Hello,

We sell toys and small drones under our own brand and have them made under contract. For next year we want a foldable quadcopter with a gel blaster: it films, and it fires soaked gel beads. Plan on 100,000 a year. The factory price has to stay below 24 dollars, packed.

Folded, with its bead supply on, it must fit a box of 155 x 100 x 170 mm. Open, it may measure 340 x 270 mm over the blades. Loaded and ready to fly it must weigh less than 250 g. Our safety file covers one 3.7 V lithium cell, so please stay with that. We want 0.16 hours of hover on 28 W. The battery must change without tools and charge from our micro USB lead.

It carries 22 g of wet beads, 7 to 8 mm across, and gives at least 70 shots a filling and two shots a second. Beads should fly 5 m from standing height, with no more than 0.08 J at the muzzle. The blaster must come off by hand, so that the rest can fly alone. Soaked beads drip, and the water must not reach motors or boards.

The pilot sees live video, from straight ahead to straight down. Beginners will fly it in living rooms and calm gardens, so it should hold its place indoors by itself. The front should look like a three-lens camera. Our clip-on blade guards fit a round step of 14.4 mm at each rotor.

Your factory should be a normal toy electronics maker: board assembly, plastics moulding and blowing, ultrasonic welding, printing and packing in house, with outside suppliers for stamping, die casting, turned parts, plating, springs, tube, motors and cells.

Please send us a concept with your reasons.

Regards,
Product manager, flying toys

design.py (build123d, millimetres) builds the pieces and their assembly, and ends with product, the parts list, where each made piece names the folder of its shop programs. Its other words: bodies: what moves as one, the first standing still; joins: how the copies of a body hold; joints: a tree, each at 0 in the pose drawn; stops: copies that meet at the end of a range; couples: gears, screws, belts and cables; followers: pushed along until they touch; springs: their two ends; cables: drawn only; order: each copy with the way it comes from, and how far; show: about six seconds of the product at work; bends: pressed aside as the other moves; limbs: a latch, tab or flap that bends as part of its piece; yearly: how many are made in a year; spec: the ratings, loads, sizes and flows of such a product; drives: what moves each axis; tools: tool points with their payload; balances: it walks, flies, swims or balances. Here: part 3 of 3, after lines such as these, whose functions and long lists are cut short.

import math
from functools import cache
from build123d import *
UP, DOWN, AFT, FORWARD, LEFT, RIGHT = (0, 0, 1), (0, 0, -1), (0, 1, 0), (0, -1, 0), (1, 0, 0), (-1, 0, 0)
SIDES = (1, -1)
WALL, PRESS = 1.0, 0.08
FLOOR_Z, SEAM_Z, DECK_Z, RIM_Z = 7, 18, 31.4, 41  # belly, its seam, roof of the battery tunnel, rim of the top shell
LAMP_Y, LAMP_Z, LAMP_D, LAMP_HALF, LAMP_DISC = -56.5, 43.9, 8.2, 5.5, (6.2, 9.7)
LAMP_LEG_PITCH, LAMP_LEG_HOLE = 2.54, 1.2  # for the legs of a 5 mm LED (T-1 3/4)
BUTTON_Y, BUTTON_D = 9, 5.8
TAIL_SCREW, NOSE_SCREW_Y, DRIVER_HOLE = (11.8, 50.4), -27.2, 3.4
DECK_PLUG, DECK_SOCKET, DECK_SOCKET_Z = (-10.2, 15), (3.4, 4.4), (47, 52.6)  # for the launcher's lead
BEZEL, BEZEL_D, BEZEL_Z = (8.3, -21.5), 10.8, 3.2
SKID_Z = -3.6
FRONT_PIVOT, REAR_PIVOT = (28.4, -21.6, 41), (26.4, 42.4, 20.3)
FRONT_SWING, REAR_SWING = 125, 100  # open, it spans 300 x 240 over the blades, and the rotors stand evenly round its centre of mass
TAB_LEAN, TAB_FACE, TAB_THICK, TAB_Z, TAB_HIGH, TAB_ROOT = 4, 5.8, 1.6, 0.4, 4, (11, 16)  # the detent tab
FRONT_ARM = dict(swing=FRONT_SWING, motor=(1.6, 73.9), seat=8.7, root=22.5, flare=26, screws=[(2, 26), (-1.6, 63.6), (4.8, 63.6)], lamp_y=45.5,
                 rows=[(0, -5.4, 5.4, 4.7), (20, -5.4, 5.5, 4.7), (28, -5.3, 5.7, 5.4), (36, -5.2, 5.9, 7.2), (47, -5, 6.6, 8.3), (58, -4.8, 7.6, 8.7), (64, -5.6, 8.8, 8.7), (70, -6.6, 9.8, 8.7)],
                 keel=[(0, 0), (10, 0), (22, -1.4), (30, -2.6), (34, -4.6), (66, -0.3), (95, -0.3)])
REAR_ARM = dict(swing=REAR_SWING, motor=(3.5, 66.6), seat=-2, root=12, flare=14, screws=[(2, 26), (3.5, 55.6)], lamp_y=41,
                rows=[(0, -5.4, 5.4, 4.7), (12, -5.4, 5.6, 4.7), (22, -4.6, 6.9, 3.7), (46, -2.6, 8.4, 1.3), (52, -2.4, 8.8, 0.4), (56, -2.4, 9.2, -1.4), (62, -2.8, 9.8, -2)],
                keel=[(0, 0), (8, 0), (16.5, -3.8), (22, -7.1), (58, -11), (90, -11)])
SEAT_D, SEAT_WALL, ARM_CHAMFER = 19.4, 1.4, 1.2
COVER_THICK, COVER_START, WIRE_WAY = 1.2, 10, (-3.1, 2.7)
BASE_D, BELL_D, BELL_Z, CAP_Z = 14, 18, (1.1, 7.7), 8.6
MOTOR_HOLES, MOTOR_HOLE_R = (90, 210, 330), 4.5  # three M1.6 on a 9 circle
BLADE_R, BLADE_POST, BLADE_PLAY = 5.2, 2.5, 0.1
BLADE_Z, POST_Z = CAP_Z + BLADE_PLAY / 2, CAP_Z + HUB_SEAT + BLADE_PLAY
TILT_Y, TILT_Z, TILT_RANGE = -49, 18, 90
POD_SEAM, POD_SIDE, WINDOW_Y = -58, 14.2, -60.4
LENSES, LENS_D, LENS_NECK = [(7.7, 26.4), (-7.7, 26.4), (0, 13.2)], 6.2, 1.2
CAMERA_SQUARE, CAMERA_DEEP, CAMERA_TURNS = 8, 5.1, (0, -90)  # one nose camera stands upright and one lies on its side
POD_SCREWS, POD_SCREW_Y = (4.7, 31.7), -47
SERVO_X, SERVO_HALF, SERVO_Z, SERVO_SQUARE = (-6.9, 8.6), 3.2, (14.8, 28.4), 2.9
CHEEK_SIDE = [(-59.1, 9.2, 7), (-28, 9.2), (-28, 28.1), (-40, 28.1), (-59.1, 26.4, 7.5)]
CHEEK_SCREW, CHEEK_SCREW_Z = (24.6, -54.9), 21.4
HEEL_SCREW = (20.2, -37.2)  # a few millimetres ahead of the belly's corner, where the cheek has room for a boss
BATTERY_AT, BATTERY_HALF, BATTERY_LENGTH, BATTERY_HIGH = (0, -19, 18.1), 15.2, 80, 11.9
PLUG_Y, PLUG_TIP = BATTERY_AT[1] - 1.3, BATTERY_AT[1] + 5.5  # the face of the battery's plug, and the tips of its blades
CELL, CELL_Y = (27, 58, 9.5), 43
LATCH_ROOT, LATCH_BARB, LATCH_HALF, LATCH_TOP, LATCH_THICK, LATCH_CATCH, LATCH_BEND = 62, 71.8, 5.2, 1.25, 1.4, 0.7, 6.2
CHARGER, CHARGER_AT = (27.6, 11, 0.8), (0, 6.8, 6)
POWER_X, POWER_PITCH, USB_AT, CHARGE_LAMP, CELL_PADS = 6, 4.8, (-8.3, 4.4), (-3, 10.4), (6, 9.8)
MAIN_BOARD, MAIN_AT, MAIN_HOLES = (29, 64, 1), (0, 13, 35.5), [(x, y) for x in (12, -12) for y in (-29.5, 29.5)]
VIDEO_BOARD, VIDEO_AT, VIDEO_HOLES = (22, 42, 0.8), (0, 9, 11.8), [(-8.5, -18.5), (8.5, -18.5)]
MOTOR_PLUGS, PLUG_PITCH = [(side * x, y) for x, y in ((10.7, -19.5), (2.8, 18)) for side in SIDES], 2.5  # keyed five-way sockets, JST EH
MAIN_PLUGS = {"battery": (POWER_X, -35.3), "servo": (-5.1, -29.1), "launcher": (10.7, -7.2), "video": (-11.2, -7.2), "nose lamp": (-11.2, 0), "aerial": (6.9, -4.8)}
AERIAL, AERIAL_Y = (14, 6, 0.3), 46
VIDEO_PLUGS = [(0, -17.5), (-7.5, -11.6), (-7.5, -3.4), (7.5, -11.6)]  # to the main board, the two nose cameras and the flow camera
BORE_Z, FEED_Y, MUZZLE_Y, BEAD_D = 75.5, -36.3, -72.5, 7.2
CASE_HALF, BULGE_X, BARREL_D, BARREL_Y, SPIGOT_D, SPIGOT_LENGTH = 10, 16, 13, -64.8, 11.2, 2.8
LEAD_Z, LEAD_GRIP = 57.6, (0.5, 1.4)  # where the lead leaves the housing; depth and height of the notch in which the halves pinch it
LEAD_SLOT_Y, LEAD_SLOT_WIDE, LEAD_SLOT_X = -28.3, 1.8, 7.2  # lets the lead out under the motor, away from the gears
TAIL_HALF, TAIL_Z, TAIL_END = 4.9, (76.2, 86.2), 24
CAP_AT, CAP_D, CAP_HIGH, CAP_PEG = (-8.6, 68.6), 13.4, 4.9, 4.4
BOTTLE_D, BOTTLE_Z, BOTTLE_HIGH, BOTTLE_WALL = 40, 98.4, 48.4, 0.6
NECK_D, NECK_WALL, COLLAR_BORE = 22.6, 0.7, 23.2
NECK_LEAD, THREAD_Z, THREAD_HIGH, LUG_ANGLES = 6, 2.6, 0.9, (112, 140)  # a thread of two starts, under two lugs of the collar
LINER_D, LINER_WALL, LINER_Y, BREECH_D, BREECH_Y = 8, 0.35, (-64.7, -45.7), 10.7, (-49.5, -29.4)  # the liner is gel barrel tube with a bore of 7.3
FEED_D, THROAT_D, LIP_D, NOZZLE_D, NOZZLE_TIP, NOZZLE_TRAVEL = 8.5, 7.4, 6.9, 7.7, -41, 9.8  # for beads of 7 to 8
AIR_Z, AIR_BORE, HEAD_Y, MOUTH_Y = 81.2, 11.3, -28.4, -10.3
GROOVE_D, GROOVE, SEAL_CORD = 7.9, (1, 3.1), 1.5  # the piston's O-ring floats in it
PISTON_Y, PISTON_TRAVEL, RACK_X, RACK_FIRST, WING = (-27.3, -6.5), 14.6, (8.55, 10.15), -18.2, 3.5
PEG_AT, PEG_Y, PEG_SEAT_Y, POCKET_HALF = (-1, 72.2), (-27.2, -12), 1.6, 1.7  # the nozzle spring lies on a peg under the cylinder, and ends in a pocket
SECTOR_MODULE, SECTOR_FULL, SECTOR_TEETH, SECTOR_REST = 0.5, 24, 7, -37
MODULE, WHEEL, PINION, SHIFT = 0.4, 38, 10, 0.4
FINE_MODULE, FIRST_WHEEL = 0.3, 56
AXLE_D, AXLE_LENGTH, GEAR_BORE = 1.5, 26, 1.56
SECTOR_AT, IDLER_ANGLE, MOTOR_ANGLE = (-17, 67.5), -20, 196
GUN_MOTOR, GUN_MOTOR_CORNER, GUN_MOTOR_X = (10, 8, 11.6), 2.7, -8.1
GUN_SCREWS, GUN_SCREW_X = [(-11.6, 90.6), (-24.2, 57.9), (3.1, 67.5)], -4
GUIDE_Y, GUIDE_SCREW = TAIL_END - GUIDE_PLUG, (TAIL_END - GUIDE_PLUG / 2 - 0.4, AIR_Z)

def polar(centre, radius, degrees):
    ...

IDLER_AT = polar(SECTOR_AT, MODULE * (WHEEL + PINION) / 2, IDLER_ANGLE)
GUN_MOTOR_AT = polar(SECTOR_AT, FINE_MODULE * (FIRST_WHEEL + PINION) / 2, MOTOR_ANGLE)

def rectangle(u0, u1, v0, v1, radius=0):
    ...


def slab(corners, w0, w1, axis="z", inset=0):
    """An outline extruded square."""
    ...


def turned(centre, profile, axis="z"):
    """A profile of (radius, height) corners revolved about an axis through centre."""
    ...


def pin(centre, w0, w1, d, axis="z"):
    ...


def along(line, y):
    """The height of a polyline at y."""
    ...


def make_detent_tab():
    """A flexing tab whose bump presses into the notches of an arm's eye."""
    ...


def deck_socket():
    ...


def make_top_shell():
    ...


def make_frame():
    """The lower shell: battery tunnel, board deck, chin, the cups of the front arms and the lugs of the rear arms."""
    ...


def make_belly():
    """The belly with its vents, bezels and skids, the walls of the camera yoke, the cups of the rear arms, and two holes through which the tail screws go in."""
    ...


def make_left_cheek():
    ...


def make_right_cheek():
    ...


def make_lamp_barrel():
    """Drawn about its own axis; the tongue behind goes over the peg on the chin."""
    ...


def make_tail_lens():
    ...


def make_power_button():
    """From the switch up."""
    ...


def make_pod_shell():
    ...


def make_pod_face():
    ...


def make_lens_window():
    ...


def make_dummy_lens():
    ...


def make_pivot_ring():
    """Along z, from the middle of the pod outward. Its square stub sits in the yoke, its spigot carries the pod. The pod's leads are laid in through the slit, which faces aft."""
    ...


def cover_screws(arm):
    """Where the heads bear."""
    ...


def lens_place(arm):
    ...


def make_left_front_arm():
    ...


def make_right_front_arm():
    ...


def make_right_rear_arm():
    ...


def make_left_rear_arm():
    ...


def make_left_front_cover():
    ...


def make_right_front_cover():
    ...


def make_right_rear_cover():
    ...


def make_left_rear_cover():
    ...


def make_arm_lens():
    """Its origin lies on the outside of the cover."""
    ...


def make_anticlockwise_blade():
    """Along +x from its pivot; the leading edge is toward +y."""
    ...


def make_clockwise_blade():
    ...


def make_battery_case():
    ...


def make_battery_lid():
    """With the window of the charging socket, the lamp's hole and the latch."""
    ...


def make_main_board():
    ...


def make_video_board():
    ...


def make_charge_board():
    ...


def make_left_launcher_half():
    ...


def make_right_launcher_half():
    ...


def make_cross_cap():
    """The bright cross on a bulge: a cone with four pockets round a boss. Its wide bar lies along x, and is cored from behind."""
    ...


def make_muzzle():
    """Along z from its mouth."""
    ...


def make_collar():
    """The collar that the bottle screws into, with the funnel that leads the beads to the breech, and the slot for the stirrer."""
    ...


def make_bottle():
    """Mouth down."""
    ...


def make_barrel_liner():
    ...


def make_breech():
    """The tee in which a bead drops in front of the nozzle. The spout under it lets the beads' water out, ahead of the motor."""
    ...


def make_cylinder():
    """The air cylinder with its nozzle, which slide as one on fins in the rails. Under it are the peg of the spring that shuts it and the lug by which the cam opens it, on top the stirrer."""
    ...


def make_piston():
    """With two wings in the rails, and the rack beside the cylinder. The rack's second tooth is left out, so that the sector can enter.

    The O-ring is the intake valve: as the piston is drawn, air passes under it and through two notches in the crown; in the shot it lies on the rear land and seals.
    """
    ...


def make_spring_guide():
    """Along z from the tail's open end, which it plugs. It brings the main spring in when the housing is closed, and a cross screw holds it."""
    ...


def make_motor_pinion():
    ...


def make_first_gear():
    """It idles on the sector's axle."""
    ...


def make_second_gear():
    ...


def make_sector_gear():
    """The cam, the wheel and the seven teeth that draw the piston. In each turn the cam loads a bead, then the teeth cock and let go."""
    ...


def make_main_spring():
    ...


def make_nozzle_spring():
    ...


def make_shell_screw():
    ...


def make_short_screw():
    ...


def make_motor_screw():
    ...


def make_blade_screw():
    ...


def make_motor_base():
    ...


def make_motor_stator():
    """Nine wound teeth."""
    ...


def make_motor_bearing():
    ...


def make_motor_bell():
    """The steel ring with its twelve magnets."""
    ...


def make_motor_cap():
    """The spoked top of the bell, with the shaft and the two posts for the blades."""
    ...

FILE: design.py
def camera_module(base):
    """Its lens looks along +z from the origin; its square base begins so far behind, and has the outlet of the lead on its -y side."""
    half = CAMERA_SQUARE / 2
    with BuildPart() as camera:
        with BuildSketch(Plane.XZ):
            Polygon((0, -0.7), (1.2, -1), (LENS_D / 2 - 0.4, 0), (LENS_D / 2, 0), (LENS_D / 2, -LENS_NECK), (3.7, -LENS_NECK), (3.7, -base), (0, -base), align=None)
        revolve(axis=Axis.Z)
        with BuildSketch(Plane.XY.offset(-base)):
            Rectangle(CAMERA_SQUARE, CAMERA_SQUARE)
            with Locations((0, -half)):
                Rectangle(3, 1.6)
        extrude(amount=base - CAMERA_DEEP)
    return camera.part


def make_camera():
    return camera_module(2.4)


def make_flow_camera():
    return camera_module(4.3)


def make_servo_case():
    with BuildPart() as case:
        add(slab(rectangle(-SERVO_HALF, SERVO_HALF, SERVO_Z[0] - TILT_Z, SERVO_Z[1] - TILT_Z, 0.5), *SERVO_X, "x"))
        add(pin((0, 0), SERVO_X[1] - 2, SERVO_X[1] + 1, 4.3, "x"), mode=Mode.SUBTRACT)
    return case.part


def make_servo_output():
    with BuildPart() as output:
        add([pin((0, 0), SERVO_X[1] - 1.95, SERVO_X[1] + 0.9, 4.2, "x"), slab(rectangle(-1, 1, -1, 1), SERVO_X[1], 12.6, "x", inset=1 - SERVO_SQUARE / 2)])
    return output.part


def make_gun_motor_can():
    wide, high, long = GUN_MOTOR
    with BuildPart() as can:
        with BuildSketch():
            RectangleRounded(wide, high, GUN_MOTOR_CORNER)
        extrude(amount=long)
        add(pin((0, 0), -0.4, 0, 3.6))
        add([pin((0, 0), -1, long - 1, 1.05), pin((0, 0), 1.2, 9, 6.2)], mode=Mode.SUBTRACT)
    return can.part


def make_gun_motor_rotor():
    with BuildPart() as rotor:
        add([pin((0, 0), -2.5, GUN_MOTOR[2] - 1.05, 1), pin((0, 0), 1.3, 7.5, 5.8), pin((0, 0), 7.5, 8.9, 2.4)])
        add(slab(rectangle(0.3, 1, -1, 1), -3, -0.6), mode=Mode.SUBTRACT)  # the flat for the pinion
    return rotor.part


def make_axle():
    with BuildPart() as axle:
        Cylinder(AXLE_D / 2, AXLE_LENGTH, align=(Align.CENTER, Align.CENTER, Align.MIN))
        chamfer(axle.edges().filter_by(GeomType.CIRCLE), 0.15)
    return axle.part


def make_piston_seal():
    with BuildPart() as seal:
        Torus((8.5 + SEAL_CORD) / 2, SEAL_CORD / 2)
    return seal.part


def make_nose_lamp():
    with BuildPart() as lamp:
        add(turned((0, 0), [(0, 0), (2.5, 0), (2.5, 7.5, 2.45), (0, 7.5)]))
    return lamp.part


def make_arm_lamp():
    with BuildPart() as strip:
        Box(3, 12, 1, align=(Align.CENTER, Align.CENTER, Align.MIN))
    return strip.part

def make_aerial():
    with BuildPart() as aerial:
        Box(*AERIAL, align=(Align.CENTER, Align.CENTER, Align.MIN))
    return aerial.part


def make_cell():
    with BuildPart() as cell:
        Box(*CELL, align=(Align.CENTER, Align.CENTER, Align.MIN))
        fillet(cell.edges().filter_by(Axis.Y), 1.5)
    return cell.part


def make_battery_plug():
    with BuildPart() as plug:
        add([slab(rectangle(-6, 6, -4, 0), 0, 5), *(slab(rectangle(x - 0.3, x + 0.3, -1, 6.8), 1, 3.8) for x in (-2.5, 2.5))])
    return plug.part


def make_battery_socket():
    with BuildPart() as socket:
        add(slab(rectangle(-4.8, 4.8, -2.6, 2.6), 0, 4.6))
        add([slab(rectangle(x - 0.33, x + 0.33, -3, 2), 0.8, 4) for x in (-2.5, 2.5)], mode=Mode.SUBTRACT)
    return socket.part


def make_launcher_socket():
    with BuildPart() as socket:
        add(slab(deck_socket(), *DECK_SOCKET_Z))
        add(slab(deck_socket(), DECK_SOCKET_Z[1] - 3, DECK_SOCKET_Z[1] + 1, inset=0.5), mode=Mode.SUBTRACT)
    return socket.part


def make_launcher_plug():
    with BuildPart() as plug:
        add([slab(deck_socket(), DECK_SOCKET_Z[1] - 3, DECK_SOCKET_Z[1], inset=0.5), slab(deck_socket(), DECK_SOCKET_Z[1], DECK_SOCKET_Z[1] + 1.2, inset=0.1)])
    return plug.part


def make_switch_body():
    with BuildPart() as body:
        Box(6, 6, 3.5, align=(Align.CENTER, Align.CENTER, Align.MIN))
        add(pin((0, 0), 2.2, 4, 3.6), mode=Mode.SUBTRACT)
    return body.part


def make_switch_plunger():
    with BuildPart() as plunger:
        add(pin((0, 0), 2.45, 4.3, 3.5))
    return plunger.part


def make_bead():
    with BuildPart() as bead:
        Sphere(BEAD_D / 2)
    return bead.part


# Where the pieces stand

STAND = Pos(0, 0, -SKID_Z)


def stood(*at):
    """A place on the aircraft, as it stands on its skids."""
    return (STAND * Pos(*at)).position


def facing(at, way, x_dir=None):
    """A place whose z points that way."""
    return Plane(at, x_dir=x_dir or ((0, 1, 0) if way[0] else (1, 0, 0)), z_dir=way).location


# name, sizes, pivot, side, hand of the arm, heading of the outer blade's post, headings of the outer and the inner blade
ARMS = [("left front", FRONT_ARM, FRONT_PIVOT, 1, 1, 11, (273, 281)), ("right front", FRONT_ARM, FRONT_PIVOT, -1, -1, 169, (267, 259)),
        ("left rear", REAR_ARM, REAR_PIVOT, 1, -1, 17, (89.5, 83.5)), ("right rear", REAR_ARM, REAR_PIVOT, -1, 1, 198, (91, 96))]
# how far each pair of blades closes beyond that, and how far the outer and the inner one swing open before they meet again
BLADE_SWINGS = [(0, 234, 215), (0, 234, 215), (2, 208, 239), (3, 243, 203)]
ARM_PLACES = [Pos(side * pivot[0], *pivot[1:]) * Rot(0, 0, 0 if side == hand else 180) for _, _, pivot, side, hand, _, _ in ARMS]


def on_arm(k, x, y, z):
    return ARM_PLACES[k] * Pos(ARMS[k][4] * x, y, z)


MOTOR_PLACES = [on_arm(k, *a[1]["motor"], a[1]["seat"]) for k, a in enumerate(ARMS)]
ROTOR_PLACES = [Pos(m.position) * Rot(0, 0, a[5]) for m, a in zip(MOTOR_PLACES, ARMS)]
BLADE_PLACES = [[Pos((r * Pos(x, 0, BLADE_Z)).position) * Rot(0, 0, heading) for x, heading in zip((BLADE_R, -BLADE_R), a[6])] for r, a in zip(ROTOR_PLACES, ARMS)]
LENS_PLACES = [on_arm(k, *lens_place(a[1]).position) * Rot(lens_place(a[1]).orientation) for k, a in enumerate(ARMS)]
TAB_PLACES = [p * Rot(0, 0, a[4] * TAB_LEAN) * Pos(0, 0, TAB_Z + TAB_HIGH / 2) * Rot(0, 90 - 90 * a[4], 0) for p, a in zip(ARM_PLACES, ARMS)]
BATTERY = Pos(BATTERY_AT)
CHARGER_TOP = CHARGER_AT[2] + CHARGER[2]
MAIN_TOP, VIDEO_TOP = MAIN_AT[2] + MAIN_BOARD[2], VIDEO_AT[2] + VIDEO_BOARD[2]
POD_LENSES = [facing((x, WINDOW_Y + 1.1 - LENS_NECK, z), FORWARD) for x, z in LENSES]
POD_CAMERAS = [place * Rot(0, 0, turn) for place, turn in zip(POD_LENSES[1:], CAMERA_TURNS)]
BELLY_LENSES = [facing((side * BEZEL[0], BEZEL[1], BEZEL_Z + 1.8 - LENS_NECK), DOWN) for side in SIDES]


def meshing(turn, teeth, toward, other):
    """How far a gear is turned to mesh with one of so many teeth, which is turned by turn and sees it at the angle toward."""
    return toward + 180 - (180 - teeth * (toward - turn)) / other


SECOND_TURN = meshing(SECTOR_REST, WHEEL, IDLER_ANGLE, PINION)
FIRST_TURN = meshing(SECOND_TURN, WHEEL, IDLER_ANGLE + 180, PINION)
PINION_TURN = meshing(FIRST_TURN, FIRST_WHEEL, MOTOR_ANGLE, PINION)


def on_axle(at, turn=0, x=0):
    return facing((x, *at), LEFT) * Rot(0, 0, turn)


# The load of beads, in rings: height, radius, number, turn
BEAD_RINGS = [(83.1, 0, 1, 0), (90, 2.5, 1, 180), (95.2, 5.9, 1, 122), (95.2, 5.9, 1, 238), (102.4, 6.3, 4, 0), (108.1, 5.2, 4, 45),
              *(ring for k in range(5) for ring in ((114.6 + 6.15 * k, 8.55, 7, 180 / 7 * k), (112.9 + 6.15 * k, 15.75, 13, 180 / 13 * k))),
              *((113.3 + 7.25 * k, 0, 1, 0) for k in range(4))]
BEADS = [(*polar((0, FEED_Y), radius, turn + 360 * k / count), z) for z, radius, count, turn in BEAD_RINGS for k in range(count)]

if __name__ == "__main__":
    tab, arm_lens, arm_lamp, ring, camera, dummy, cross, axle, bead = (make() for make in (
        make_detent_tab, make_arm_lens, make_arm_lamp, make_pivot_ring, make_camera, make_dummy_lens, make_cross_cap, make_axle, make_bead))
    base, stator, bearing, bell, cap = make_motor_base(), make_motor_stator(), make_motor_bearing(), make_motor_bell(), make_motor_cap()
    clockwise, anticlockwise = make_clockwise_blade(), make_anticlockwise_blade()
    screw, short_screw, motor_screw, blade_screw = make_shell_screw(), make_short_screw(), make_motor_screw(), make_blade_screw()
    assembly = Compound(children=[
        STAND * make_frame(),  # Frame-1
        STAND * make_top_shell(),  # Top shell-1
        STAND * make_belly(),  # Belly-1
        STAND * make_left_cheek(),  # Left cheek-1
        STAND * make_right_cheek(),  # Right cheek-1
        STAND * make_tail_lens(),  # Tail lens-1
        STAND * Pos(0, LAMP_Y, LAMP_Z) * make_lamp_barrel(),  # Lamp barrel-1
        STAND * facing((0, LAMP_Y + 0.3, LAMP_Z), FORWARD) * make_nose_lamp(),  # Nose lamp-1
        STAND * Pos(0, BUTTON_Y, MAIN_TOP + 4.3) * make_power_button(),  # Power button-1
        STAND * Pos(0, BUTTON_Y, MAIN_TOP) * make_switch_body(),  # Switch body-1
        STAND * Pos(0, BUTTON_Y, MAIN_TOP) * make_switch_plunger(),  # Switch plunger-1
        STAND * Pos(MAIN_AT) * make_main_board(),  # Main board-1
        STAND * Pos(VIDEO_AT) * make_video_board(),  # Video board-1
        STAND * Pos(0, AERIAL_Y, FLOOR_Z + WALL + 0.1) * make_aerial(),  # Aerial-1
        *[STAND * place * tab for place in TAB_PLACES],  # Detent tab
        *[STAND * facing((side * x, y, z - 1.2), DOWN) * screw for x, y, z in (FRONT_PIVOT, REAR_PIVOT) for side in SIDES],  # Pivot screw
        *[STAND * facing((side * TAIL_SCREW[0], TAIL_SCREW[1], DECK_Z + 2.4), DOWN) * screw for side in SIDES],  # Hull screw
        STAND * facing((0, NOSE_SCREW_Y, SEAM_Z - 1.1), DOWN) * screw,  # Hull screw-3
        *[STAND * Pos(side * CHEEK_SCREW[0], CHEEK_SCREW[1], CHEEK_SCREW_Z) * screw for side in SIDES],  # Cheek screw
        *[STAND * facing((side * HEEL_SCREW[0], HEEL_SCREW[1], CHEEK_SIDE[0][1]), DOWN) * screw for side in SIDES],  # Cheek screw
        *[STAND * Pos(MAIN_AT[0] + x, MAIN_AT[1] + y, MAIN_TOP) * short_screw for x, y in MAIN_HOLES],  # Board screw
        *[STAND * Pos(VIDEO_AT[0] + x, VIDEO_AT[1] + y, VIDEO_TOP) * short_screw for x, y in VIDEO_HOLES],  # Board screw

        STAND * make_pod_shell(),  # Pod shell-1
        STAND * make_pod_face(),  # Pod face-1
        STAND * make_lens_window(),  # Lens window-1
        *[STAND * place * camera for place in POD_CAMERAS],  # Camera
        STAND * BELLY_LENSES[1] * make_flow_camera(),  # Flow camera-1
        *[STAND * place * dummy for place in (POD_LENSES[0], BELLY_LENSES[0])],  # Dummy lens
        STAND * Pos(0, TILT_Y, TILT_Z) * make_servo_case(),  # Servo case-1
        STAND * Pos(0, TILT_Y, TILT_Z) * make_servo_output(),  # Servo output-1
        *[STAND * facing((0, TILT_Y, TILT_Z), way) * ring for way in (LEFT, RIGHT)],  # Pivot ring
        *[STAND * facing((0, POD_SCREW_Y + 1.1, z), AFT) * screw for z in POD_SCREWS],  # Pod screw

        STAND * ARM_PLACES[0] * make_left_front_arm(),  # Left front arm-1
        STAND * ARM_PLACES[1] * make_right_front_arm(),  # Right front arm-1
        STAND * ARM_PLACES[2] * make_left_rear_arm(),  # Left rear arm-1
        STAND * ARM_PLACES[3] * make_right_rear_arm(),  # Right rear arm-1
        STAND * ARM_PLACES[0] * make_left_front_cover(),  # Left front cover-1
        STAND * ARM_PLACES[1] * make_right_front_cover(),  # Right front cover-1
        STAND * ARM_PLACES[2] * make_left_rear_cover(),  # Left rear cover-1
        STAND * ARM_PLACES[3] * make_right_rear_cover(),  # Right rear cover-1
        *[STAND * place * arm_lens for place in LENS_PLACES],  # Arm lens
        *[STAND * place * Pos(0, 0, COVER_THICK + 1.06) * arm_lamp for place in LENS_PLACES],  # Arm lamp
        *[STAND * on_arm(k, *at) * Rot(180, 0, 0) * short_screw for k, a in enumerate(ARMS) for at in cover_screws(a[1])],  # Cover screw
        *[STAND * place * base for place in MOTOR_PLACES],  # Motor base
        *[STAND * place * stator for place in MOTOR_PLACES],  # Motor stator
        *[STAND * place * Pos(0, 0, z) * bearing for place in MOTOR_PLACES for z in (0, 4.6)],  # Motor bearing
        *[STAND * place * bell for place in ROTOR_PLACES],  # Motor bell
        *[STAND * place * cap for place in ROTOR_PLACES],  # Motor cap
        *[STAND * place * facing((*polar((0, 0), MOTOR_HOLE_R, a), -SEAT_WALL), DOWN) * motor_screw for place in MOTOR_PLACES for a in MOTOR_HOLES],  # Motor screw
        *[STAND * place * clockwise for k in (0, 3) for place in BLADE_PLACES[k]],  # Clockwise blade
        *[STAND * place * anticlockwise for k in (1, 2) for place in BLADE_PLACES[k]],  # Anticlockwise blade
        *[STAND * place * Pos(0, 0, POST_Z - BLADE_Z) * blade_screw for pair in BLADE_PLACES for place in pair],  # Blade screw

        STAND * BATTERY * make_battery_case(),  # Battery case-1
        STAND * BATTERY * Pos(0, 0, BATTERY_HIGH) * make_battery_lid(),  # Battery lid-1
        STAND * BATTERY * Pos(0, CELL_Y, WALL) * make_cell(),  # Cell-1
        STAND * BATTERY * Pos(CHARGER_AT) * make_charge_board(),  # Charge board-1
        STAND * BATTERY * Pos(POWER_X, 4.2, CHARGER_TOP) * make_battery_socket(),  # Battery socket-1
        STAND * BATTERY * Pos(POWER_X, PLUG_Y - BATTERY_AT[1], CHARGER_TOP) * make_battery_plug(),  # Battery plug-1

        STAND * make_left_launcher_half(),  # Left launcher half-1
        STAND * make_right_launcher_half(),  # Right launcher half-1
        *[STAND * facing((side * (BULGE_X + 0.2), *CAP_AT), (side, 0, 0), (0, -1, 1)) * cross for side in SIDES],  # Cross cap
        STAND * facing((0, MUZZLE_Y, BORE_Z), AFT) * make_muzzle(),  # Muzzle-1
        STAND * facing((0, LINER_Y[0], BORE_Z), AFT) * make_barrel_liner(),  # Barrel liner-1
        STAND * make_breech(),  # Breech-1
        STAND * Pos(0, FEED_Y, 0) * make_collar(),  # Collar-1
        STAND * Pos(0, FEED_Y, BOTTLE_Z) * make_bottle(),  # Bottle-1
        STAND * make_cylinder(),  # Cylinder-1
        STAND * make_piston(),  # Piston-1
        STAND * facing((0, PISTON_Y[0] + GROOVE[1] - SEAL_CORD / 2, AIR_Z), AFT) * make_piston_seal(),  # Piston seal-1
        STAND * facing((0, PISTON_Y[0] + 1.3, AIR_Z), AFT) * make_main_spring(),  # Main spring-1
        STAND * facing((PEG_AT[0], PEG_Y[0], PEG_AT[1]), AFT) * make_nozzle_spring(),  # Nozzle spring-1
        STAND * facing((0, TAIL_END, AIR_Z), FORWARD) * make_spring_guide(),  # Spring guide-1
        *[STAND * on_axle(at, x=-AXLE_LENGTH / 2) * axle for at in (SECTOR_AT, IDLER_AT)],  # Axle
        STAND * on_axle(SECTOR_AT, SECTOR_REST) * make_sector_gear(),  # Sector gear-1
        STAND * on_axle(IDLER_AT, SECOND_TURN) * make_second_gear(),  # Second gear-1
        STAND * on_axle(SECTOR_AT, FIRST_TURN) * make_first_gear(),  # First gear-1
        STAND * on_axle(GUN_MOTOR_AT, PINION_TURN) * make_motor_pinion(),  # Motor pinion-1
        STAND * on_axle(GUN_MOTOR_AT, x=GUN_MOTOR_X) * make_gun_motor_can(),  # Launcher motor can-1
        STAND * on_axle(GUN_MOTOR_AT, PINION_TURN, GUN_MOTOR_X) * make_gun_motor_rotor(),  # Launcher motor rotor-1
        *[STAND * facing((GUN_SCREW_X - 1.1, *at), RIGHT) * screw for at in GUN_SCREWS],  # Launcher screw
        STAND * facing((-TAIL_HALF, *GUIDE_SCREW), RIGHT) * screw,  # Launcher screw-4
        STAND * make_launcher_socket(),  # Launcher socket-1
        STAND * make_launcher_plug(),  # Launcher plug-1
        *[STAND * Pos(at) * bead for at in BEADS],  # Bead
    ])


def made(names, material, finish):
    return {name: {"folder": name.lower().replace(" ", "_"), "material": material, "finish": finish} for name in names}


def bought(name, material, finish, grams, **more):
    return {"bought": name, "material": material, "finish": finish, "grams": grams, **more}


def copies(name, first, count=1):
    return [f"{name}-{first + k}" for k in range(count)]


GREY, BLACK = "#3c3d40 plastic", "#1c1c1e plastic"
MOTOR = "brushless outrunner motor 1503, 3800 KV, 3.7 V, 3.5 A, with blade posts"
SERVO = "micro servo 1.7 g, 3.7 V, plastic gears, 0.015 N m, square output"
BRUSHED = "micro brushed DC motor M10, 3.7 V, 26000 rpm, 1.1 A stall"
SWITCH = "surface-mount key PTS645, 6 x 6 x 4.3, 1.6 N, 50 mA"
CONNECTOR = "two-blade battery connector, 20 A"
LEAD_PLUG = "two-pin wire-to-wire connector, 1.25 pitch, with friction lock, 1.5 A"
TITLES = [a[0].capitalize() for a in ARMS]
BLADES = [copies("Clockwise blade", 1, 2), copies("Anticlockwise blade", 1, 2), copies("Anticlockwise blade", 3, 2), copies("Clockwise blade", 3, 2)]

pieces = {
    **made(["Frame", "Top shell", "Belly", "Left cheek", "Right cheek", "Pod shell", "Pod face", "Lamp barrel", "Power button", "Left launcher half", "Right launcher half", "Collar",
            *(f"{title} {part}" for title in TITLES for part in ("arm", "cover"))], "ABS", GREY),
    **made(["Battery case", "Battery lid", "Breech"], "ABS", BLACK),
    **made(["Pivot ring", "Cross cap"], "ABS", "chrome"),
    **made(["Tail lens"], "PC", "#d8dade plastic"),
    **made(["Arm lens"], "PC", "#505257 plastic"),
    **made(["Dummy lens"], "PC", "#8e9094 plastic"),
    **made(["Lens window"], "acrylic", "#2a2b2d plastic"),
    **made(["Clockwise blade", "Anticlockwise blade"], "PA6", "#58595c plastic"),
    **made(["Cylinder", "Piston", "Spring guide", "Sector gear", "Second gear", "First gear", "Motor pinion"], "acetal (POM)", "white plastic"),
    **made(["Main board", "Video board", "Charge board"], "FR4", "green"),
    **made(["Main spring", "Nozzle spring"], "stainless steel 304", "stainless steel"),
    **made(["Barrel liner"], "aluminium 6063-T6", "black anodised"),
    "Detent tab": {"folder": "detent_tab", "material": "acetal (POM)", "finish": BLACK, "flexible": True},
    "Muzzle": {"folder": "muzzle", "material": "ABS", "finish": "chrome", "inside": BLACK},
    "Bottle": {"folder": "bottle", "material": "PET", "finish": "clear"},
    "Motor base": bought(MOTOR, "aluminium", "black anodised", 0.8,
                         threads=[{"male": False, "d": 1.6, "pitch": 0.35, "from": [*at, 0], "to": [*at, 2.1]} for at in (polar((0, 0), MOTOR_HOLE_R, a) for a in MOTOR_HOLES)]),
    "Motor stator": bought(MOTOR, "copper on silicon steel", "copper", 2.9),
    "Motor bearing": bought(MOTOR, "bearing steel", "steel", 0.1),
    "Motor bell": bought(MOTOR, "steel and magnets", "chrome", 2.3),
    "Motor cap": bought(MOTOR, "aluminium and steel", "black anodised", 0.9,
                        threads=[{"male": False, "d": 1.6, "pitch": 0.35, "from": [x, 0, POST_Z], "to": [x, 0, CAP_Z - 0.5]} for x in (BLADE_R, -BLADE_R)]),
    "Servo case": bought(SERVO, "ABS", BLACK, 1.6),
    "Servo output": bought(SERVO, "acetal (POM)", "white plastic", 0.1),
    "Launcher motor can": bought(BRUSHED, "steel and magnets", "nickel", 2.1),
    "Launcher motor rotor": bought(BRUSHED, "steel and copper", "copper", 0.9),
    "Switch body": bought(SWITCH, "PA6", BLACK, 0.2),
    "Switch plunger": bought(SWITCH, "PA6", BLACK, 0.02),
    "Battery plug": bought(CONNECTOR + ", plug", "PA6 and brass", BLACK, 0.5),
    "Battery socket": bought(CONNECTOR + ", socket", "PA6 and brass", BLACK, 0.4),
    "Launcher plug": bought(LEAD_PLUG, "PA6 and brass", "white plastic", 0.06),
    "Launcher socket": bought(LEAD_PLUG, "PA6 and brass", "white plastic", 0.1),
    "Camera": bought("USB camera module 8 x 8, MJPEG 1280 x 720, 3.3 V 100 mA", "glass and plastic", "#8e9094 plastic", 0.5),
    "Flow camera": bought("optical flow camera module 8 x 8, SPI, 3.3 V 20 mA", "glass and plastic", "#8e9094 plastic", 0.4),
    "Aerial": bought("self-adhesive Wi-Fi aerial 14 x 6, 2.4 GHz, with a U.FL lead", "copper on polyimide", BLACK, 0.2),
    "Nose lamp": bought("LED 5 mm without flange, white, 3 V 20 mA", "epoxy", "clear", 0.25),
    "Arm lamp": bought("LED strip 12 x 3, 3 V 20 mA", "FR4", "white plastic", 0.08),
    "Cell": bought("lithium polymer pouch cell 952758, 3.7 V, 1300 mAh, 15 C, with protection board and thermistor", "foil pouch, lithium polymer", "silver foil", 29),
    "Piston seal": {"bought": "ORING 8.5x1.5", "material": "silicone rubber"},  # 40 Shore A, greased
    "Axle": {"bought": f"ISO2338 {AXLE_D}x{AXLE_LENGTH}", "material": "stainless steel 304"},
    "Bead": bought("soaked gel bead 7.2 mm", "water gel", "#1fa8f5 plastic", 0.2, prop=True, rattles=True),
    **{name: {"bought": "TAPPING 1.4x5", "finish": "blackened steel"} for name in ("Pivot screw", "Hull screw", "Cheek screw", "Pod screw", "Launcher screw")},
    **{name: {"bought": "TAPPING 1.4x4", "finish": "blackened steel"} for name in ("Board screw", "Cover screw")},
    "Motor screw": {"bought": "ISO7045 M1.6x3", "finish": "blackened steel"},  # with a patch of thread lock
    "Blade screw": bought("wafer-head propeller screw M1.6 x 4, head 4 x 0.9, with a patch of thread lock", "steel", "blackened steel", 0.13,
                          threads=[{"male": True, "d": 1.6, "pitch": 0.35, "from": [0, 0, 0], "to": [0, 0, -4]}]),
}

bodies = {
    "hull": ["Frame-1"],
    "pod": ["Pod shell-1", "Pod face-1", "Lens window-1", "Camera-1", "Camera-2", "Dummy lens-1", "Servo case-1", *copies("Pod screw", 1, 2)],
    "battery": ["Battery case-1", "Battery lid-1", "Cell-1", "Charge board-1", "Battery socket-1"],
    "button": ["Power button-1", "Switch plunger-1"],  # the button only stands on the plunger; one body
    "sector": ["Sector gear-1"], "second gear": ["Second gear-1"], "first gear": ["First gear-1"], "launcher motor": ["Launcher motor rotor-1", "Motor pinion-1"],
    "piston": ["Piston-1", "Piston seal-1", "Main spring-1"], "cylinder": ["Cylinder-1", "Nozzle spring-1"],  # only a spring's front end moves with these
    "bottle": ["Bottle-1", *(f"Bead-{k + 1}" for k, at in enumerate(BEADS) if at[2] > BOTTLE_Z)],  # the beads lie loose in it
}
joints = [
    {"name": "tilt", "type": "hinge", "on": "hull", "moves": "pod", "at": stood(0, TILT_Y, TILT_Z), "axis": LEFT, "range": [0, TILT_RANGE]},
    {"name": "sector", "type": "hinge", "on": "hull", "moves": "sector", "at": stood(0, *SECTOR_AT), "axis": RIGHT},
    {"name": "second gear", "type": "hinge", "on": "hull", "moves": "second gear", "at": stood(0, *IDLER_AT), "axis": RIGHT},
    {"name": "first gear", "type": "hinge", "on": "hull", "moves": "first gear", "at": stood(0, *SECTOR_AT), "axis": RIGHT},
    {"name": "launcher motor", "type": "hinge", "on": "hull", "moves": "launcher motor", "at": stood(0, *GUN_MOTOR_AT), "axis": RIGHT},
    {"name": "piston", "type": "slide", "on": "hull", "moves": "piston", "at": stood(0, PISTON_Y[0], AIR_Z), "axis": AFT, "range": [0, PISTON_TRAVEL]},
    {"name": "nozzle", "type": "slide", "on": "hull", "moves": "cylinder", "at": stood(0, HEAD_Y, AIR_Z), "axis": AFT, "range": [0, NOZZLE_TRAVEL], "after": {"piston": NOZZLE_TRAVEL}},
    {"name": "battery", "type": "slide", "on": "hull", "moves": "battery", "at": stood(BATTERY_AT), "axis": AFT, "range": [0, BATTERY_LENGTH], "comes_out": True, "after": {"latch": LATCH_BEND}},
    {"name": "bottle", "type": "screw", "on": "hull", "moves": "bottle", "at": stood(0, FEED_Y, BOTTLE_Z), "axis": UP, "pitch": NECK_LEAD, "range": [0, 360], "comes_out": True},
    {"name": "button", "type": "slide", "on": "hull", "moves": "button", "at": stood(0, BUTTON_Y, MAIN_TOP), "axis": DOWN, "range": [0, 0.25], "holds_by": ["Switch plunger-1", "Switch body-1"]},
]
stops = [{"joint": "bottle", "at": 0, "between": ["Bottle-1", "Collar-1"]}, {"joint": "nozzle", "at": 0, "between": ["Cylinder-1", "Breech-1"]}]
drives, arm_steps, unfold, spread, spin = [], [], {}, {}, {}
for k, (name, arm, pivot, side, hand, post_heading, headings) in enumerate(ARMS):
    n, title, holders = k + 1, TITLES[k], ("Frame-1", "Top shell-1") if arm is FRONT_ARM else ("Belly-1", "Frame-1")
    stator_parts, rotor_parts = [f"Motor base-{n}", f"Motor stator-{n}", *copies("Motor bearing", 2 * k + 1, 2)], [f"Motor bell-{n}", f"Motor cap-{n}"]
    mount, cover, pins = copies("Motor screw", 3 * k + 1, 3), copies("Cover screw", sum(len(a[1]["screws"]) for a in ARMS[:k]) + 1, len(arm["screws"])), copies("Blade screw", 2 * k + 1, 2)
    bodies[f"{name} arm"] = [f"{title} arm-1", f"{title} cover-1", f"Arm lens-{n}", f"Arm lamp-{n}", *stator_parts, *mount, *cover]
    bodies[f"{name} rotor"] = [*rotor_parts, *pins]
    joints += [{"name": f"{name} fold", "type": "hinge", "on": "hull", "moves": f"{name} arm", "at": stood(ARM_PLACES[k].position), "axis": [0, 0, -hand], "range": [0, arm["swing"]],
                "holds_by": [f"Detent tab-{n}", f"{title} arm-1"], **({} if arm is FRONT_ARM else {"after": {f"{ARMS[k - 2][0]} fold": FRONT_SWING}})},
               {"name": f"{name} rotor", "type": "hinge", "on": f"{name} arm", "moves": f"{name} rotor", "at": stood(MOTOR_PLACES[k].position), "axis": [0, 0, -hand]}]
    gap, *swings = BLADE_SWINGS[k]
    for blade, which, place, heading, radial, swing in zip(BLADES[k], ("outer", "inner"), BLADE_PLACES[k], headings, (post_heading, post_heading + 180), swings):
        bodies[f"{name} {which} blade"] = [blade]
        spread[f"{name} {which} blade"] = flying = (radial - heading + 180) % 360 - 180
        joints.append({"name": f"{name} {which} blade", "type": "hinge", "on": f"{name} rotor", "moves": f"{name} {which} blade", "at": stood(place.position), "axis": UP, "holds_by": "load",
                       "range": [-gap, swing] if flying > 0 else [-swing, gap], "after": {f"{other} fold": sizes["swing"] for other, sizes, *_ in ARMS}})
    stops += [{"joint": f"{name} fold", "at": at, "between": [f"{title} arm-1", holder]} for at, holder in zip((0, arm["swing"]), holders)]
    drives.append({"joint": f"{name} rotor", "by": [f"Motor stator-{n}", f"Motor bell-{n}"], "rated": 0.006, "peak": 0.0083, "speed": 54000})
    unfold[f"{name} fold"], spin[f"{name} rotor"] = arm["swing"], 1440
    arm_steps.append({"group": f"{name} arm", "steps": [
        {"put": [f"{title} arm-1"]}, {"put": [*stator_parts, *rotor_parts], "from": UP, "travel": 15}, {"put": mount, "from": DOWN, "travel": 15},
        {"group": f"{name} cover", "steps": [{"put": [f"{title} cover-1"]}, {"put": [f"Arm lens-{n}"], "from": UP, "travel": 8}, {"put": [f"Arm lamp-{n}"], "from": UP, "travel": 8}]},
        {"put": [f"@{name} cover"], "from": DOWN, "travel": 15}, {"put": cover, "from": DOWN, "travel": 10},
        {"put": BLADES[k][1:], "from": UP, "travel": 12}, {"put": BLADES[k][:1], "from": UP, "travel": 12}, {"put": pins, "from": UP, "travel": 8}]})


def put(names, way, travel):
    return {"put": [names] if isinstance(names, str) else names, "from": way, "travel": travel}


def group(name, first, *steps):
    return {"group": name, "steps": [{"put": [first]}, *steps]}


def fill(k):
    """A bead comes in through the bottle's neck and rolls to its place."""
    x, y, z = BEADS[k]
    if math.hypot(x, y - FEED_Y) < NECK_D / 3:
        return put(f"Bead-{k + 1}", DOWN, 50)
    inward = 1 - (NECK_D / 2 - NECK_WALL - BEAD_D / 2 - 0.2) / math.hypot(x, y - FEED_Y)  # until it clears the neck
    return {"put": [f"Bead-{k + 1}"], "path": [[-x * inward, (FEED_Y - y) * inward, -3], [0, 0, -50]]}


# The leads are laid in with their pieces and plugged into the open main board; the top shell goes on last. For the front pivots' screws the rear arms are swung out.
order = [
    {"put": ["Frame-1"]}, put("Battery plug-1", UP, 25), put(copies("Detent tab", 1, 2), UP, 10),
    group("main board", "Main board-1", put(["Switch body-1", "Switch plunger-1"], UP, 8)), put("@main board", UP, 20), put(copies("Board screw", 1, 4), UP, 15),
    group("nose lamp", "Lamp barrel-1", put("Nose lamp-1", FORWARD, 10)), put("@nose lamp", UP, 12),
    group("face", "Pod face-1", put("Lens window-1", AFT, 18), put(["Camera-1", "Camera-2", "Dummy lens-1"], AFT, 18)),
    group("pod", "Pod shell-1", put(["Servo case-1", "Servo output-1"], FORWARD, 20), put("@face", FORWARD, 20), put(copies("Pod screw", 1, 2), AFT, 15),
          put("Pivot ring-1", LEFT, 12), put("Pivot ring-2", RIGHT, 12)),
    *arm_steps,
    group("belly", "Belly-1", put(["Flow camera-1", "Dummy lens-2", "Aerial-1"], UP, 20), put(copies("Detent tab", 3, 2), UP, 10),
          put("@pod", UP, 35), put("Left cheek-1", LEFT, 18), put("Right cheek-1", RIGHT, 18), put(copies("Cheek screw", 1, 2), UP, 12), put(copies("Cheek screw", 3, 2), DOWN, 10),
          put("@left rear arm", UP, 30), put("@right rear arm", UP, 30), put("Video board-1", UP, 15), put(copies("Board screw", 5, 2), UP, 12)),
    put("@belly", DOWN, 45), put([*copies("Pivot screw", 3, 2), "Hull screw-3"], DOWN, 20),
    put("@left front arm", UP, 60), put("@right front arm", UP, 60),
    group("top", "Top shell-1", put("Tail lens-1", DOWN, 15), put("Power button-1", DOWN, 20), put("Launcher socket-1", DOWN, 12)), put("@top", UP, 40),
    put(copies("Hull screw", 1, 2), DOWN, 40), put(copies("Pivot screw", 1, 2), DOWN, 40),
    group("charger", "Charge board-1", put("Battery socket-1", UP, 8)),
    group("battery", "Battery case-1", put("Cell-1", UP, 15), put("@charger", UP, 12), put("Battery lid-1", UP, 10)), put("@battery", AFT, 80),
    group("piston", "Piston-1", put("Piston seal-1", FORWARD, 8)), group("breech", "Breech-1", put("Barrel liner-1", FORWARD, 8)),
    group("works", "Cylinder-1", put("@piston", AFT, 25),  # they nest in one another, and no spring presses on them
          {"put": ["Collar-1"], "path": [[0, -4.5, 0], [0, -9, 5.4], [0, 0, 20]]}, put("@breech", FORWARD, 15), put("Sector gear-1", DOWN, 15)),
    group("launcher motor", "Motor pinion-1", put(["Launcher motor can-1", "Launcher motor rotor-1"], LEFT, 8)),
    group("launcher", "Left launcher half-1", put(copies("Axle", 1, 2), RIGHT, 35), put("@works", RIGHT, 35),
          put("Second gear-1", RIGHT, 25), {"put": ["Nozzle spring-1"], "path": [[0, 16, 0], [-20, 0, 0]]},
          put("@launcher motor", RIGHT, 20), put("First gear-1", RIGHT, 25), put("Right launcher half-1", RIGHT, 25), put(copies("Launcher screw", 1, 3), RIGHT, 20),
          put("Main spring-1", AFT, 55), put("Spring guide-1", AFT, 35), put("Launcher screw-4", RIGHT, 12),
          put("Muzzle-1", FORWARD, 12), put("Cross cap-1", LEFT, 8), put("Cross cap-2", RIGHT, 8)),
    put("@launcher", UP, 20), put("Launcher plug-1", UP, 8),
    {"put": ["Bead-1"], "path": [[0, 0, 2.6], [-2.5, 0, 4.6], [0, 0, 25]]}, *(put(f"Bead-{k + 1}", UP, 30) for k, at in enumerate(BEADS) if k and at[2] < BOTTLE_Z),
    group("bottle", "Bottle-1", *map(fill, sorted((k for k, at in enumerate(BEADS) if at[2] > BOTTLE_Z), key=lambda k: -BEADS[k][2] - math.hypot(BEADS[k][0], BEADS[k][1] - FEED_Y) / 4))),
    {**put("@bottle", UP, 12), "lead": NECK_LEAD, "at": stood(0, FEED_Y, BOTTLE_Z)},
]

# Wiring

def bends(body, corners, d):
    """The stations of a wire that is bent round these corners."""
    spots = [Vector(corner) for corner in corners]
    ways = [(b - a).normalized() for a, b in zip(spots, spots[1:])]
    stations = [(spots[0], ways[0])]
    for spot, come, go in zip(spots[1:], ways, ways[1:]):
        reach = BEND_RADIUS * d * math.tan(math.radians(come.get_angle(go)) / 2)
        stations += [(spot - come * reach, come), (spot + go * reach, go)] if reach > 0.15 else [(spot, (come + go).normalized())]
    return [[body, stood(spot), way] for spot, way in [*stations, (spots[-1], ways[-1])]]


def abreast(corners, k, count, d):
    """The corners of wire k in a bundle of so many, whose middle follows these corners."""
    spots = [Vector(corner) for corner in corners]
    ways = [(b - a).normalized() for a, b in zip(spots, spots[1:])]
    square = ways[0].cross(Vector(0.01, 0, 1)).normalized()
    shift = square.rotate(Axis((0, 0, 0), ways[0]), 360 * k / count) * d / 2 / math.sin(math.pi / count)
    run = [spots[0] + shift]
    for spot, come, go in zip(spots[1:], ways, ways[1:]):
        mitre = (come + go).normalized()
        run.append(spot + shift - come * shift.dot(mitre) / come.dot(mitre))
        shift -= mitre * 2 * shift.dot(mitre)
    return [*run, spots[-1] + shift]


def wire(d, colour, **runs):
    """runs: the corners on each body that it passes; a joint lies in the free span between two of them."""
    return {"d": d, "finish": f"{colour} plastic", "through": [station for body, corners in runs.items() for station in bends(body.replace("_", " "), corners, d)]}

def on_main(x, y, height):
    """Down from that height onto a pad of the main board."""
    return [(MAIN_AT[0] + x, MAIN_AT[1] + y, z) for z in (height, MAIN_TOP)]


def on_video(n, x):
    """In from the side, into a camera socket of the video board."""
    return [(u, VIDEO_AT[1] + VIDEO_PLUGS[n][1], VIDEO_TOP + 1) for u in (x, VIDEO_PLUGS[n][0])]


def arm_wires(k):
    """Three phases and the lamp's pair: along the arm, three quarters round the post in the cup, which they unwind from as it opens, and on to the arm's plug on the main board.

    The rear ones drop to the belly's floor and pass under the video board, which keeps them away from the battery.
    """
    name, arm, _, side, *_ = ARMS[k]
    (x, y), seat, root_y, lamp = arm["motor"], arm["seat"], arm["screws"][0][1], lens_place(arm) * Pos(0, -5, COVER_THICK + 2.06)
    world = lambda corners: [on_arm(k, *corner).position for corner in corners]
    channel = world([(-1, root_y + 3, along(arm["keel"], root_y) + 4.6), (-1.4, 13, 2.3), (-1.4, 8.1, 2.3), (-1.4, 4.4, -2.8), (1.8, 4.08, -2.9)])
    cup = world([(2.9, -3.4, -3.4), (0.9, -5, -3.4), (-2.4, -4.4, -3.4), (-4.9, -1.2, -3.4)])
    plug_x, plug_y = MOTOR_PLUGS[k]
    if arm is FRONT_ARM:
        onward = [(side * 12.5, -22.8, 37.6), (side * 11.2, -22.8, PLUG_Z), (side * 10.7, -16, PLUG_Z)]
    else:
        floor = [(side * x, y, FLOOR_LOOM_Z) for x, y in ((9.6, 35.5), (9.6, -2), (4.9, -7), (4.9, -13))]
        riser = [(-4.6, -25.5, FLOOR_LOOM_Z + 0.5), (-4.6, -25.5, LOOM_Z), (4.2, -15, LOOM_Z)] if side > 0 else \
                [(-7.5, -24.8, FLOOR_LOOM_Z + 0.5), (-7.5, -24.8, LOOM_Z), (-1.2, -18, LOOM_Z), (-1.2, -12, LOOM_Z), (-4.2, -4, LOOM_Z)]
        onward = [(side * 12.6, 43.6, 16.3), *floor, *riser, (side * 4.2, 12, LOOM_Z), (side * 3.4, 19.5, PLUG_Z - 0.2), (plug_x, 23, PLUG_Z - 0.2)]
    for n, colour in enumerate(("black", "red", "blue", "grey", "brown")):
        d = LAMP_WIRE if n % 2 else PHASE_WIRE
        if n % 2:
            start = [(lamp * Pos(0.7 * (n - 2), 0, 0)).position + rise for rise in (Vector(), Vector(0, 0, 2))]
        else:
            start = [(x + n / 2 - 1, y - 5.6, seat + 2.3), (x + n / 2 - 1, y - 5.6, seat - 4), (x + n / 2 - 1, y - 14, seat - 4) if arm is FRONT_ARM else (x - 4.2 + 0.42 * n, y - 10.5, seat - 4)]
        run = abreast([*cup, *onward], n, 5, PHASE_WIRE)
        end = on_main(plug_x, plug_y + math.copysign(PLUG_PITCH, -plug_x * plug_y) * (n - 2), PLUG_Z)
        yield wire(d, colour, **{f"{name} arm": [*world(start), *abreast(channel, n, 5, PHASE_WIRE)], "hull": [*run[:-1], *end]})


def pod_lead(d, colour, start, end, aside=0):
    """Out of the pod through the right pivot ring, where it twists, and behind the cheek into the hull."""
    _, y, z = start[-1]
    return wire(d, colour, pod=[*start, (-11, y, z)],
                hull=[(-19.5, y, z), (aside - 23.5, y, z), (aside - 23.5, -41, z + 1), (aside - 13.8, -30, z + 2.5), (aside - 13.8, -25.8, z + 2.5), *end])


BEND_RADIUS = 3.3  # in diameters
FLOOR_LOOM_Z, LOOM_Z, PLUG_Z = 10.2, 42.4, 47.4  # the heights at which leads cross the belly and the main board, and turn down into the arms' plugs
CELL_WIRE, PHASE_WIRE, GUN_WIRE, LAMP_WIRE, POD_LEAD, LINK_LEAD = 2.3, 0.8, 0.6, 0.5, 0.8, 1.2  # the cell's leads are silicone wire of 18 AWG, short and straight

# Supply rails
#   PACK, 3.7 V, 7.5 A in hover and 16 A at most: from the cell with its protection board, over the charge board and the blade connector to the load switch on the main board.
#   VBAT, behind that switch, feeds everything else: the key closes the switch, the controller holds it, and lets go when the key is held again. Off, nothing draws current.
#   +5V of the aircraft, 0.5 A: from a step-up converter on the main board to the video board, so that the video holds while the cell sags.
#   +3V3: 0.05 A from a regulator on the main board for controller, sensors and receiver, and 0.6 A from a step-down converter of 2 A on the video board for Wi-Fi and cameras.
# Loads
#   Rotor motors, 2.2 A each in hover and 3.5 A at most: a three-phase bridge of 11 A transistors each, sensorless, with resistors that hold its gates off; three wires in the arm's keyed plug.
#   Arm lamps and nose lamp, 20 mA each: one transistor, a resistor each; a pair of wires each.
#   Launcher motor, 1.1 A: a resettable fuse and a transistor with a freewheel diode; a pair of wires to the socket in the deck, and the launcher's own lead with its plug.
#   Tilt servo, 0.15 A: VBAT through a resettable fuse of 0.5 A, and a pulse from the controller; three wires.
#   Nose cameras, 0.1 A each: a USB lead of four cores each to the video board. Flow camera: an SPI lead of six cores, so that it works while the pilot watches.
#   Video board, 0.5 A: 5 V through a resettable fuse of 0.75 A, and a serial line, by a lead of four cores.
cables = [lead for k in range(len(ARMS)) for lead in arm_wires(k)]
for n, (way, colour) in enumerate(((-1, "red"), (1, "black"))):
    cell = [(CELL_PADS[0] + POWER_PITCH / 2 * way, y, CHARGER_TOP + CELL_WIRE / 2) for y in (CELL_Y - CELL[1] / 2, CELL_PADS[1])]
    plug = [(POWER_X + POWER_PITCH / 2 * way, MAIN_AT[1] + MAIN_PLUGS["battery"][1], z) for z in (BATTERY_AT[2] + CHARGER_TOP + 5, MAIN_AT[2])]
    gun = abreast([*((-LEAD_GRIP[0] / 2, y, LEAD_Z) for y in (-3, 4)), (DECK_PLUG[0], 8.5, 58.4), (*DECK_PLUG, 58.4), (*DECK_PLUG, DECK_SOCKET_Z[1] + 1.2)], n + 0.5, 2, GUN_WIRE)
    deck = [(DECK_PLUG[0], DECK_PLUG[1] + 0.6 * way, z) for z in (DECK_SOCKET_Z[0], 41.2)] + [(10.7 + 0.5 * way, DECK_PLUG[1] + 0.6 * way, 41.2), (10.7 + 0.5 * way, 10.5, 45.5)]
    aside, can_z = 0.35 * way, GUN_MOTOR_AT[1] - GUN_MOTOR[1] / 2
    brush = [(u, GUN_MOTOR_AT[0] - 2.4, GUN_MOTOR_AT[1] + way) for u in (GUN_MOTOR_X + GUN_MOTOR[2], 5.9 + aside)]
    under_motor = [(5.9 + aside, LEAD_SLOT_Y - aside, can_z - 1.1),
                   *((-2.2 - aside, y, z) for y, z in ((LEAD_SLOT_Y - aside, can_z - 0.6), (-22, can_z - 0.6), (-16, gun[0].Z), (-8, gun[0].Z)))]
    lamp = [*((LAMP_LEG_PITCH / 2 * way, y, LAMP_Z) for y in (LAMP_Y + 0.3, -51.6)), (3.2 * way, -49.2, LAMP_Z + 1), (3.2 * way, -40, LAMP_Z), (0.3 * way - 3, -28, 45.4),
            (0.3 * way - 7, -19, 45.4), (0.3 * way - 7.4, 8, 45.4)]
    cables += [wire(CELL_WIRE, colour, battery=[Vector(BATTERY_AT) + corner for corner in cell]),
               wire(CELL_WIRE, colour, hull=plug),
               wire(GUN_WIRE, colour, hull=[*brush, *under_motor, *gun]),
               wire(GUN_WIRE, colour, hull=[*deck, *on_main(MAIN_PLUGS["launcher"][0], MAIN_PLUGS["launcher"][1] + way, 45.5)]),
               wire(LAMP_WIRE, colour, hull=[*lamp, *on_main(MAIN_PLUGS["nose lamp"][0] + 1, MAIN_PLUGS["nose lamp"][1] + 0.5 * way, 45.4)])]
camera_y, outlet, link_y = WINDOW_Y + 1.1 - LENS_NECK + 4.7, CAMERA_SQUARE / 2 + 0.8, VIDEO_AT[1] + VIDEO_PLUGS[0][1]
for way, colour in ((-1, "brown"), (0, "red"), (1, "orange")):
    end = [(0.6 * way - 11, -25.8, 44.6), *on_main(MAIN_PLUGS["servo"][0] - way, MAIN_PLUGS["servo"][1], 44.6)]
    cables.append(pod_lead(LAMP_WIRE, colour, [(SERVO_X[0], TILT_Y + 0.6 * way, TILT_Z)], end, 0.6 * way))
cables += [pod_lead(POD_LEAD, "black", [(-7.4, camera_y, LENSES[1][1] - outlet), (-7.4, camera_y, TILT_Z + 0.9), (-7.4, TILT_Y, TILT_Z + 0.9)], [(-13.3, -19, 14.6), (-13.3, -2, 14.6), *on_video(2, -13.3)]),
           pod_lead(POD_LEAD, "black", [(-outlet, camera_y, LENSES[2][1]), (-7.6, camera_y, LENSES[2][1]), (-7.4, TILT_Y, TILT_Z - 0.9)], [(-13.3, -20, 13.4), *on_video(1, -13.3)]),
           wire(POD_LEAD, "black", hull=[(-BEZEL[0], BEZEL[1] + outlet - 0.4, BEZEL_Z + 5.7), (-BEZEL[0], BEZEL[1] + outlet - 0.4, 12.2), (13.3, -17, 12.6), *on_video(3, 13.3)]),
           wire(LINK_LEAD, "white", hull=[(0, link_y, VIDEO_TOP + 1), (0, -14.5, VIDEO_TOP + 1), (-7.2, -21.6, 14.6), (-7.2, -21.6, PLUG_Z), (-7.3, -1, PLUG_Z), *on_main(*MAIN_PLUGS["video"], PLUG_Z)]),
           wire(LAMP_WIRE, "white", hull=[*reversed(on_main(*MAIN_PLUGS["aerial"], 48)), (6.4, 28, 47)]),
           wire(POD_LEAD, "grey", hull=[(3, 26, VIDEO_TOP + 2), (3, 34, VIDEO_TOP + 2), (3, AERIAL_Y - 1, FLOOR_Z + WALL + 0.8)])]

product = {
    "name": "Folding quadcopter with gel bead launcher",
    "yearly": 100000,
    "pieces": pieces,
    "bodies": bodies,
    "joins": [*([f"Detent tab-{k + 1}", "Frame-1" if k < 2 else "Belly-1", "press"] for k in range(4)),
              *([f"Arm lens-{k + 1}", other, "glue"] for k, title in enumerate(TITLES) for other in (f"{title} cover-1", f"Arm lamp-{k + 1}")),
              ["Tail lens-1", "Top shell-1", "glue"], ["Nose lamp-1", "Lamp barrel-1", "glue"], ["Switch body-1", "Main board-1", "solder"], ["Battery plug-1", "Frame-1", "glue"],
              ["Lens window-1", "Pod face-1", "glue"], *([lens, "Lens window-1", "glue"] for lens in ("Camera-1", "Camera-2", "Dummy lens-1")),
              ["Flow camera-1", "Belly-1", "glue"], ["Aerial-1", "Belly-1", "glue"], ["Dummy lens-2", "Belly-1", "glue"], ["Servo case-1", "Pod shell-1", "glue"],
              ["Battery lid-1", "Battery case-1", "weld"], ["Cell-1", "Battery case-1", "glue"], ["Battery socket-1", "Charge board-1", "solder"],  # the lid is welded ultrasonically
              ["Left launcher half-1", "Top shell-1", "snap"], ["Right launcher half-1", "Top shell-1", "snap"],  # a firm pull takes the launcher off again; no joint of its own
              ["Launcher socket-1", "Top shell-1", "glue"],
              ["Muzzle-1", "Left launcher half-1", "glue"], ["Collar-1", "Left launcher half-1", "glue"],
              ["Cross cap-1", "Left launcher half-1", "glue"], ["Cross cap-2", "Right launcher half-1", "glue"], ["Barrel liner-1", "Breech-1", "glue"],
              ["Motor pinion-1", "Launcher motor rotor-1", "press"]],
    "joints": joints,
    "stops": stops,
    "couples": [{"follows": "second gear", "drive": "sector", "ratio": -WHEEL / PINION, "between": ["Second gear-1", "Sector gear-1"]},
                {"follows": "first gear", "drive": "second gear", "ratio": -WHEEL / PINION, "between": ["First gear-1", "Second gear-1"]},
                {"follows": "launcher motor", "drive": "first gear", "ratio": -FIRST_WHEEL / PINION, "between": ["Motor pinion-1", "First gear-1"]}],
    "followers": [{"joint": "nozzle", "between": ["Cylinder-1", "Sector gear-1"], "toward": -1}, {"joint": "piston", "between": ["Piston-1", "Sector gear-1", "Cylinder-1"], "toward": -1}],
    "springs": [{"copy": "Main spring-1", "from": ["piston", stood(0, PISTON_Y[0] + 1.3, AIR_Z)], "to": ["hull", stood(0, GUIDE_Y, AIR_Z)]},
                {"copy": "Nozzle spring-1", "from": ["cylinder", stood(PEG_AT[0], PEG_Y[0], PEG_AT[1])], "to": ["hull", stood(PEG_AT[0], PEG_SEAT_Y, PEG_AT[1])]}],
    "bends": [[f"Detent tab-{k + 1}", f"{title} arm-1"] for k, title in enumerate(TITLES)],
    "limbs": [{"name": "latch", "of": "Battery lid-1", "box": [[-LATCH_HALF - 0.5, LATCH_ROOT, -0.3], [LATCH_HALF + 0.5, BATTERY_LENGTH + 2, 3]],
               "at": (STAND * BATTERY * Pos(0, LATCH_ROOT, BATTERY_HIGH + LATCH_TOP - LATCH_THICK / 2)).position, "axis": RIGHT, "range": [0, LATCH_BEND]}],
    "drives": [*drives, {"joint": "tilt", "by": ["Servo output-1", "Servo case-1"], "rated": 0.008, "peak": 0.015, "speed": 60},
               {"joint": "sector", "by": ["Launcher motor can-1", "Launcher motor rotor-1"], "rated": 0.04, "peak": 0.08, "speed": 1100}],  # 81 to 1, three shots a second
    "tools": [{"on": "Bottle-1", "at": stood(0, FEED_Y, BOTTLE_Z + BOTTLE_HIGH / 2), "payload_kg": 0.022}],
    "balances": True,
    "cables": cables,
    "order": order,
    "show": [{"move": {name: angle for name, angle in unfold.items() if "front" in name}, "seconds": 1}, {"move": {name: angle for name, angle in unfold.items() if "rear" in name}, "seconds": 1},
             {"move": spread, "seconds": 0.6}, {"light": True, "seconds": 0.2}, {"move": {**spin, "tilt": TILT_RANGE}, "seconds": 1.6, "steady": True},
             {"move": {**{name: 2 * angle for name, angle in spin.items()}, "tilt": 0, "sector": 720}, "seconds": 1.6, "steady": True}],
    "spec": {"grams": 178, "volts": 3.7, "watts": 28, "run_hours": 0.16},
}
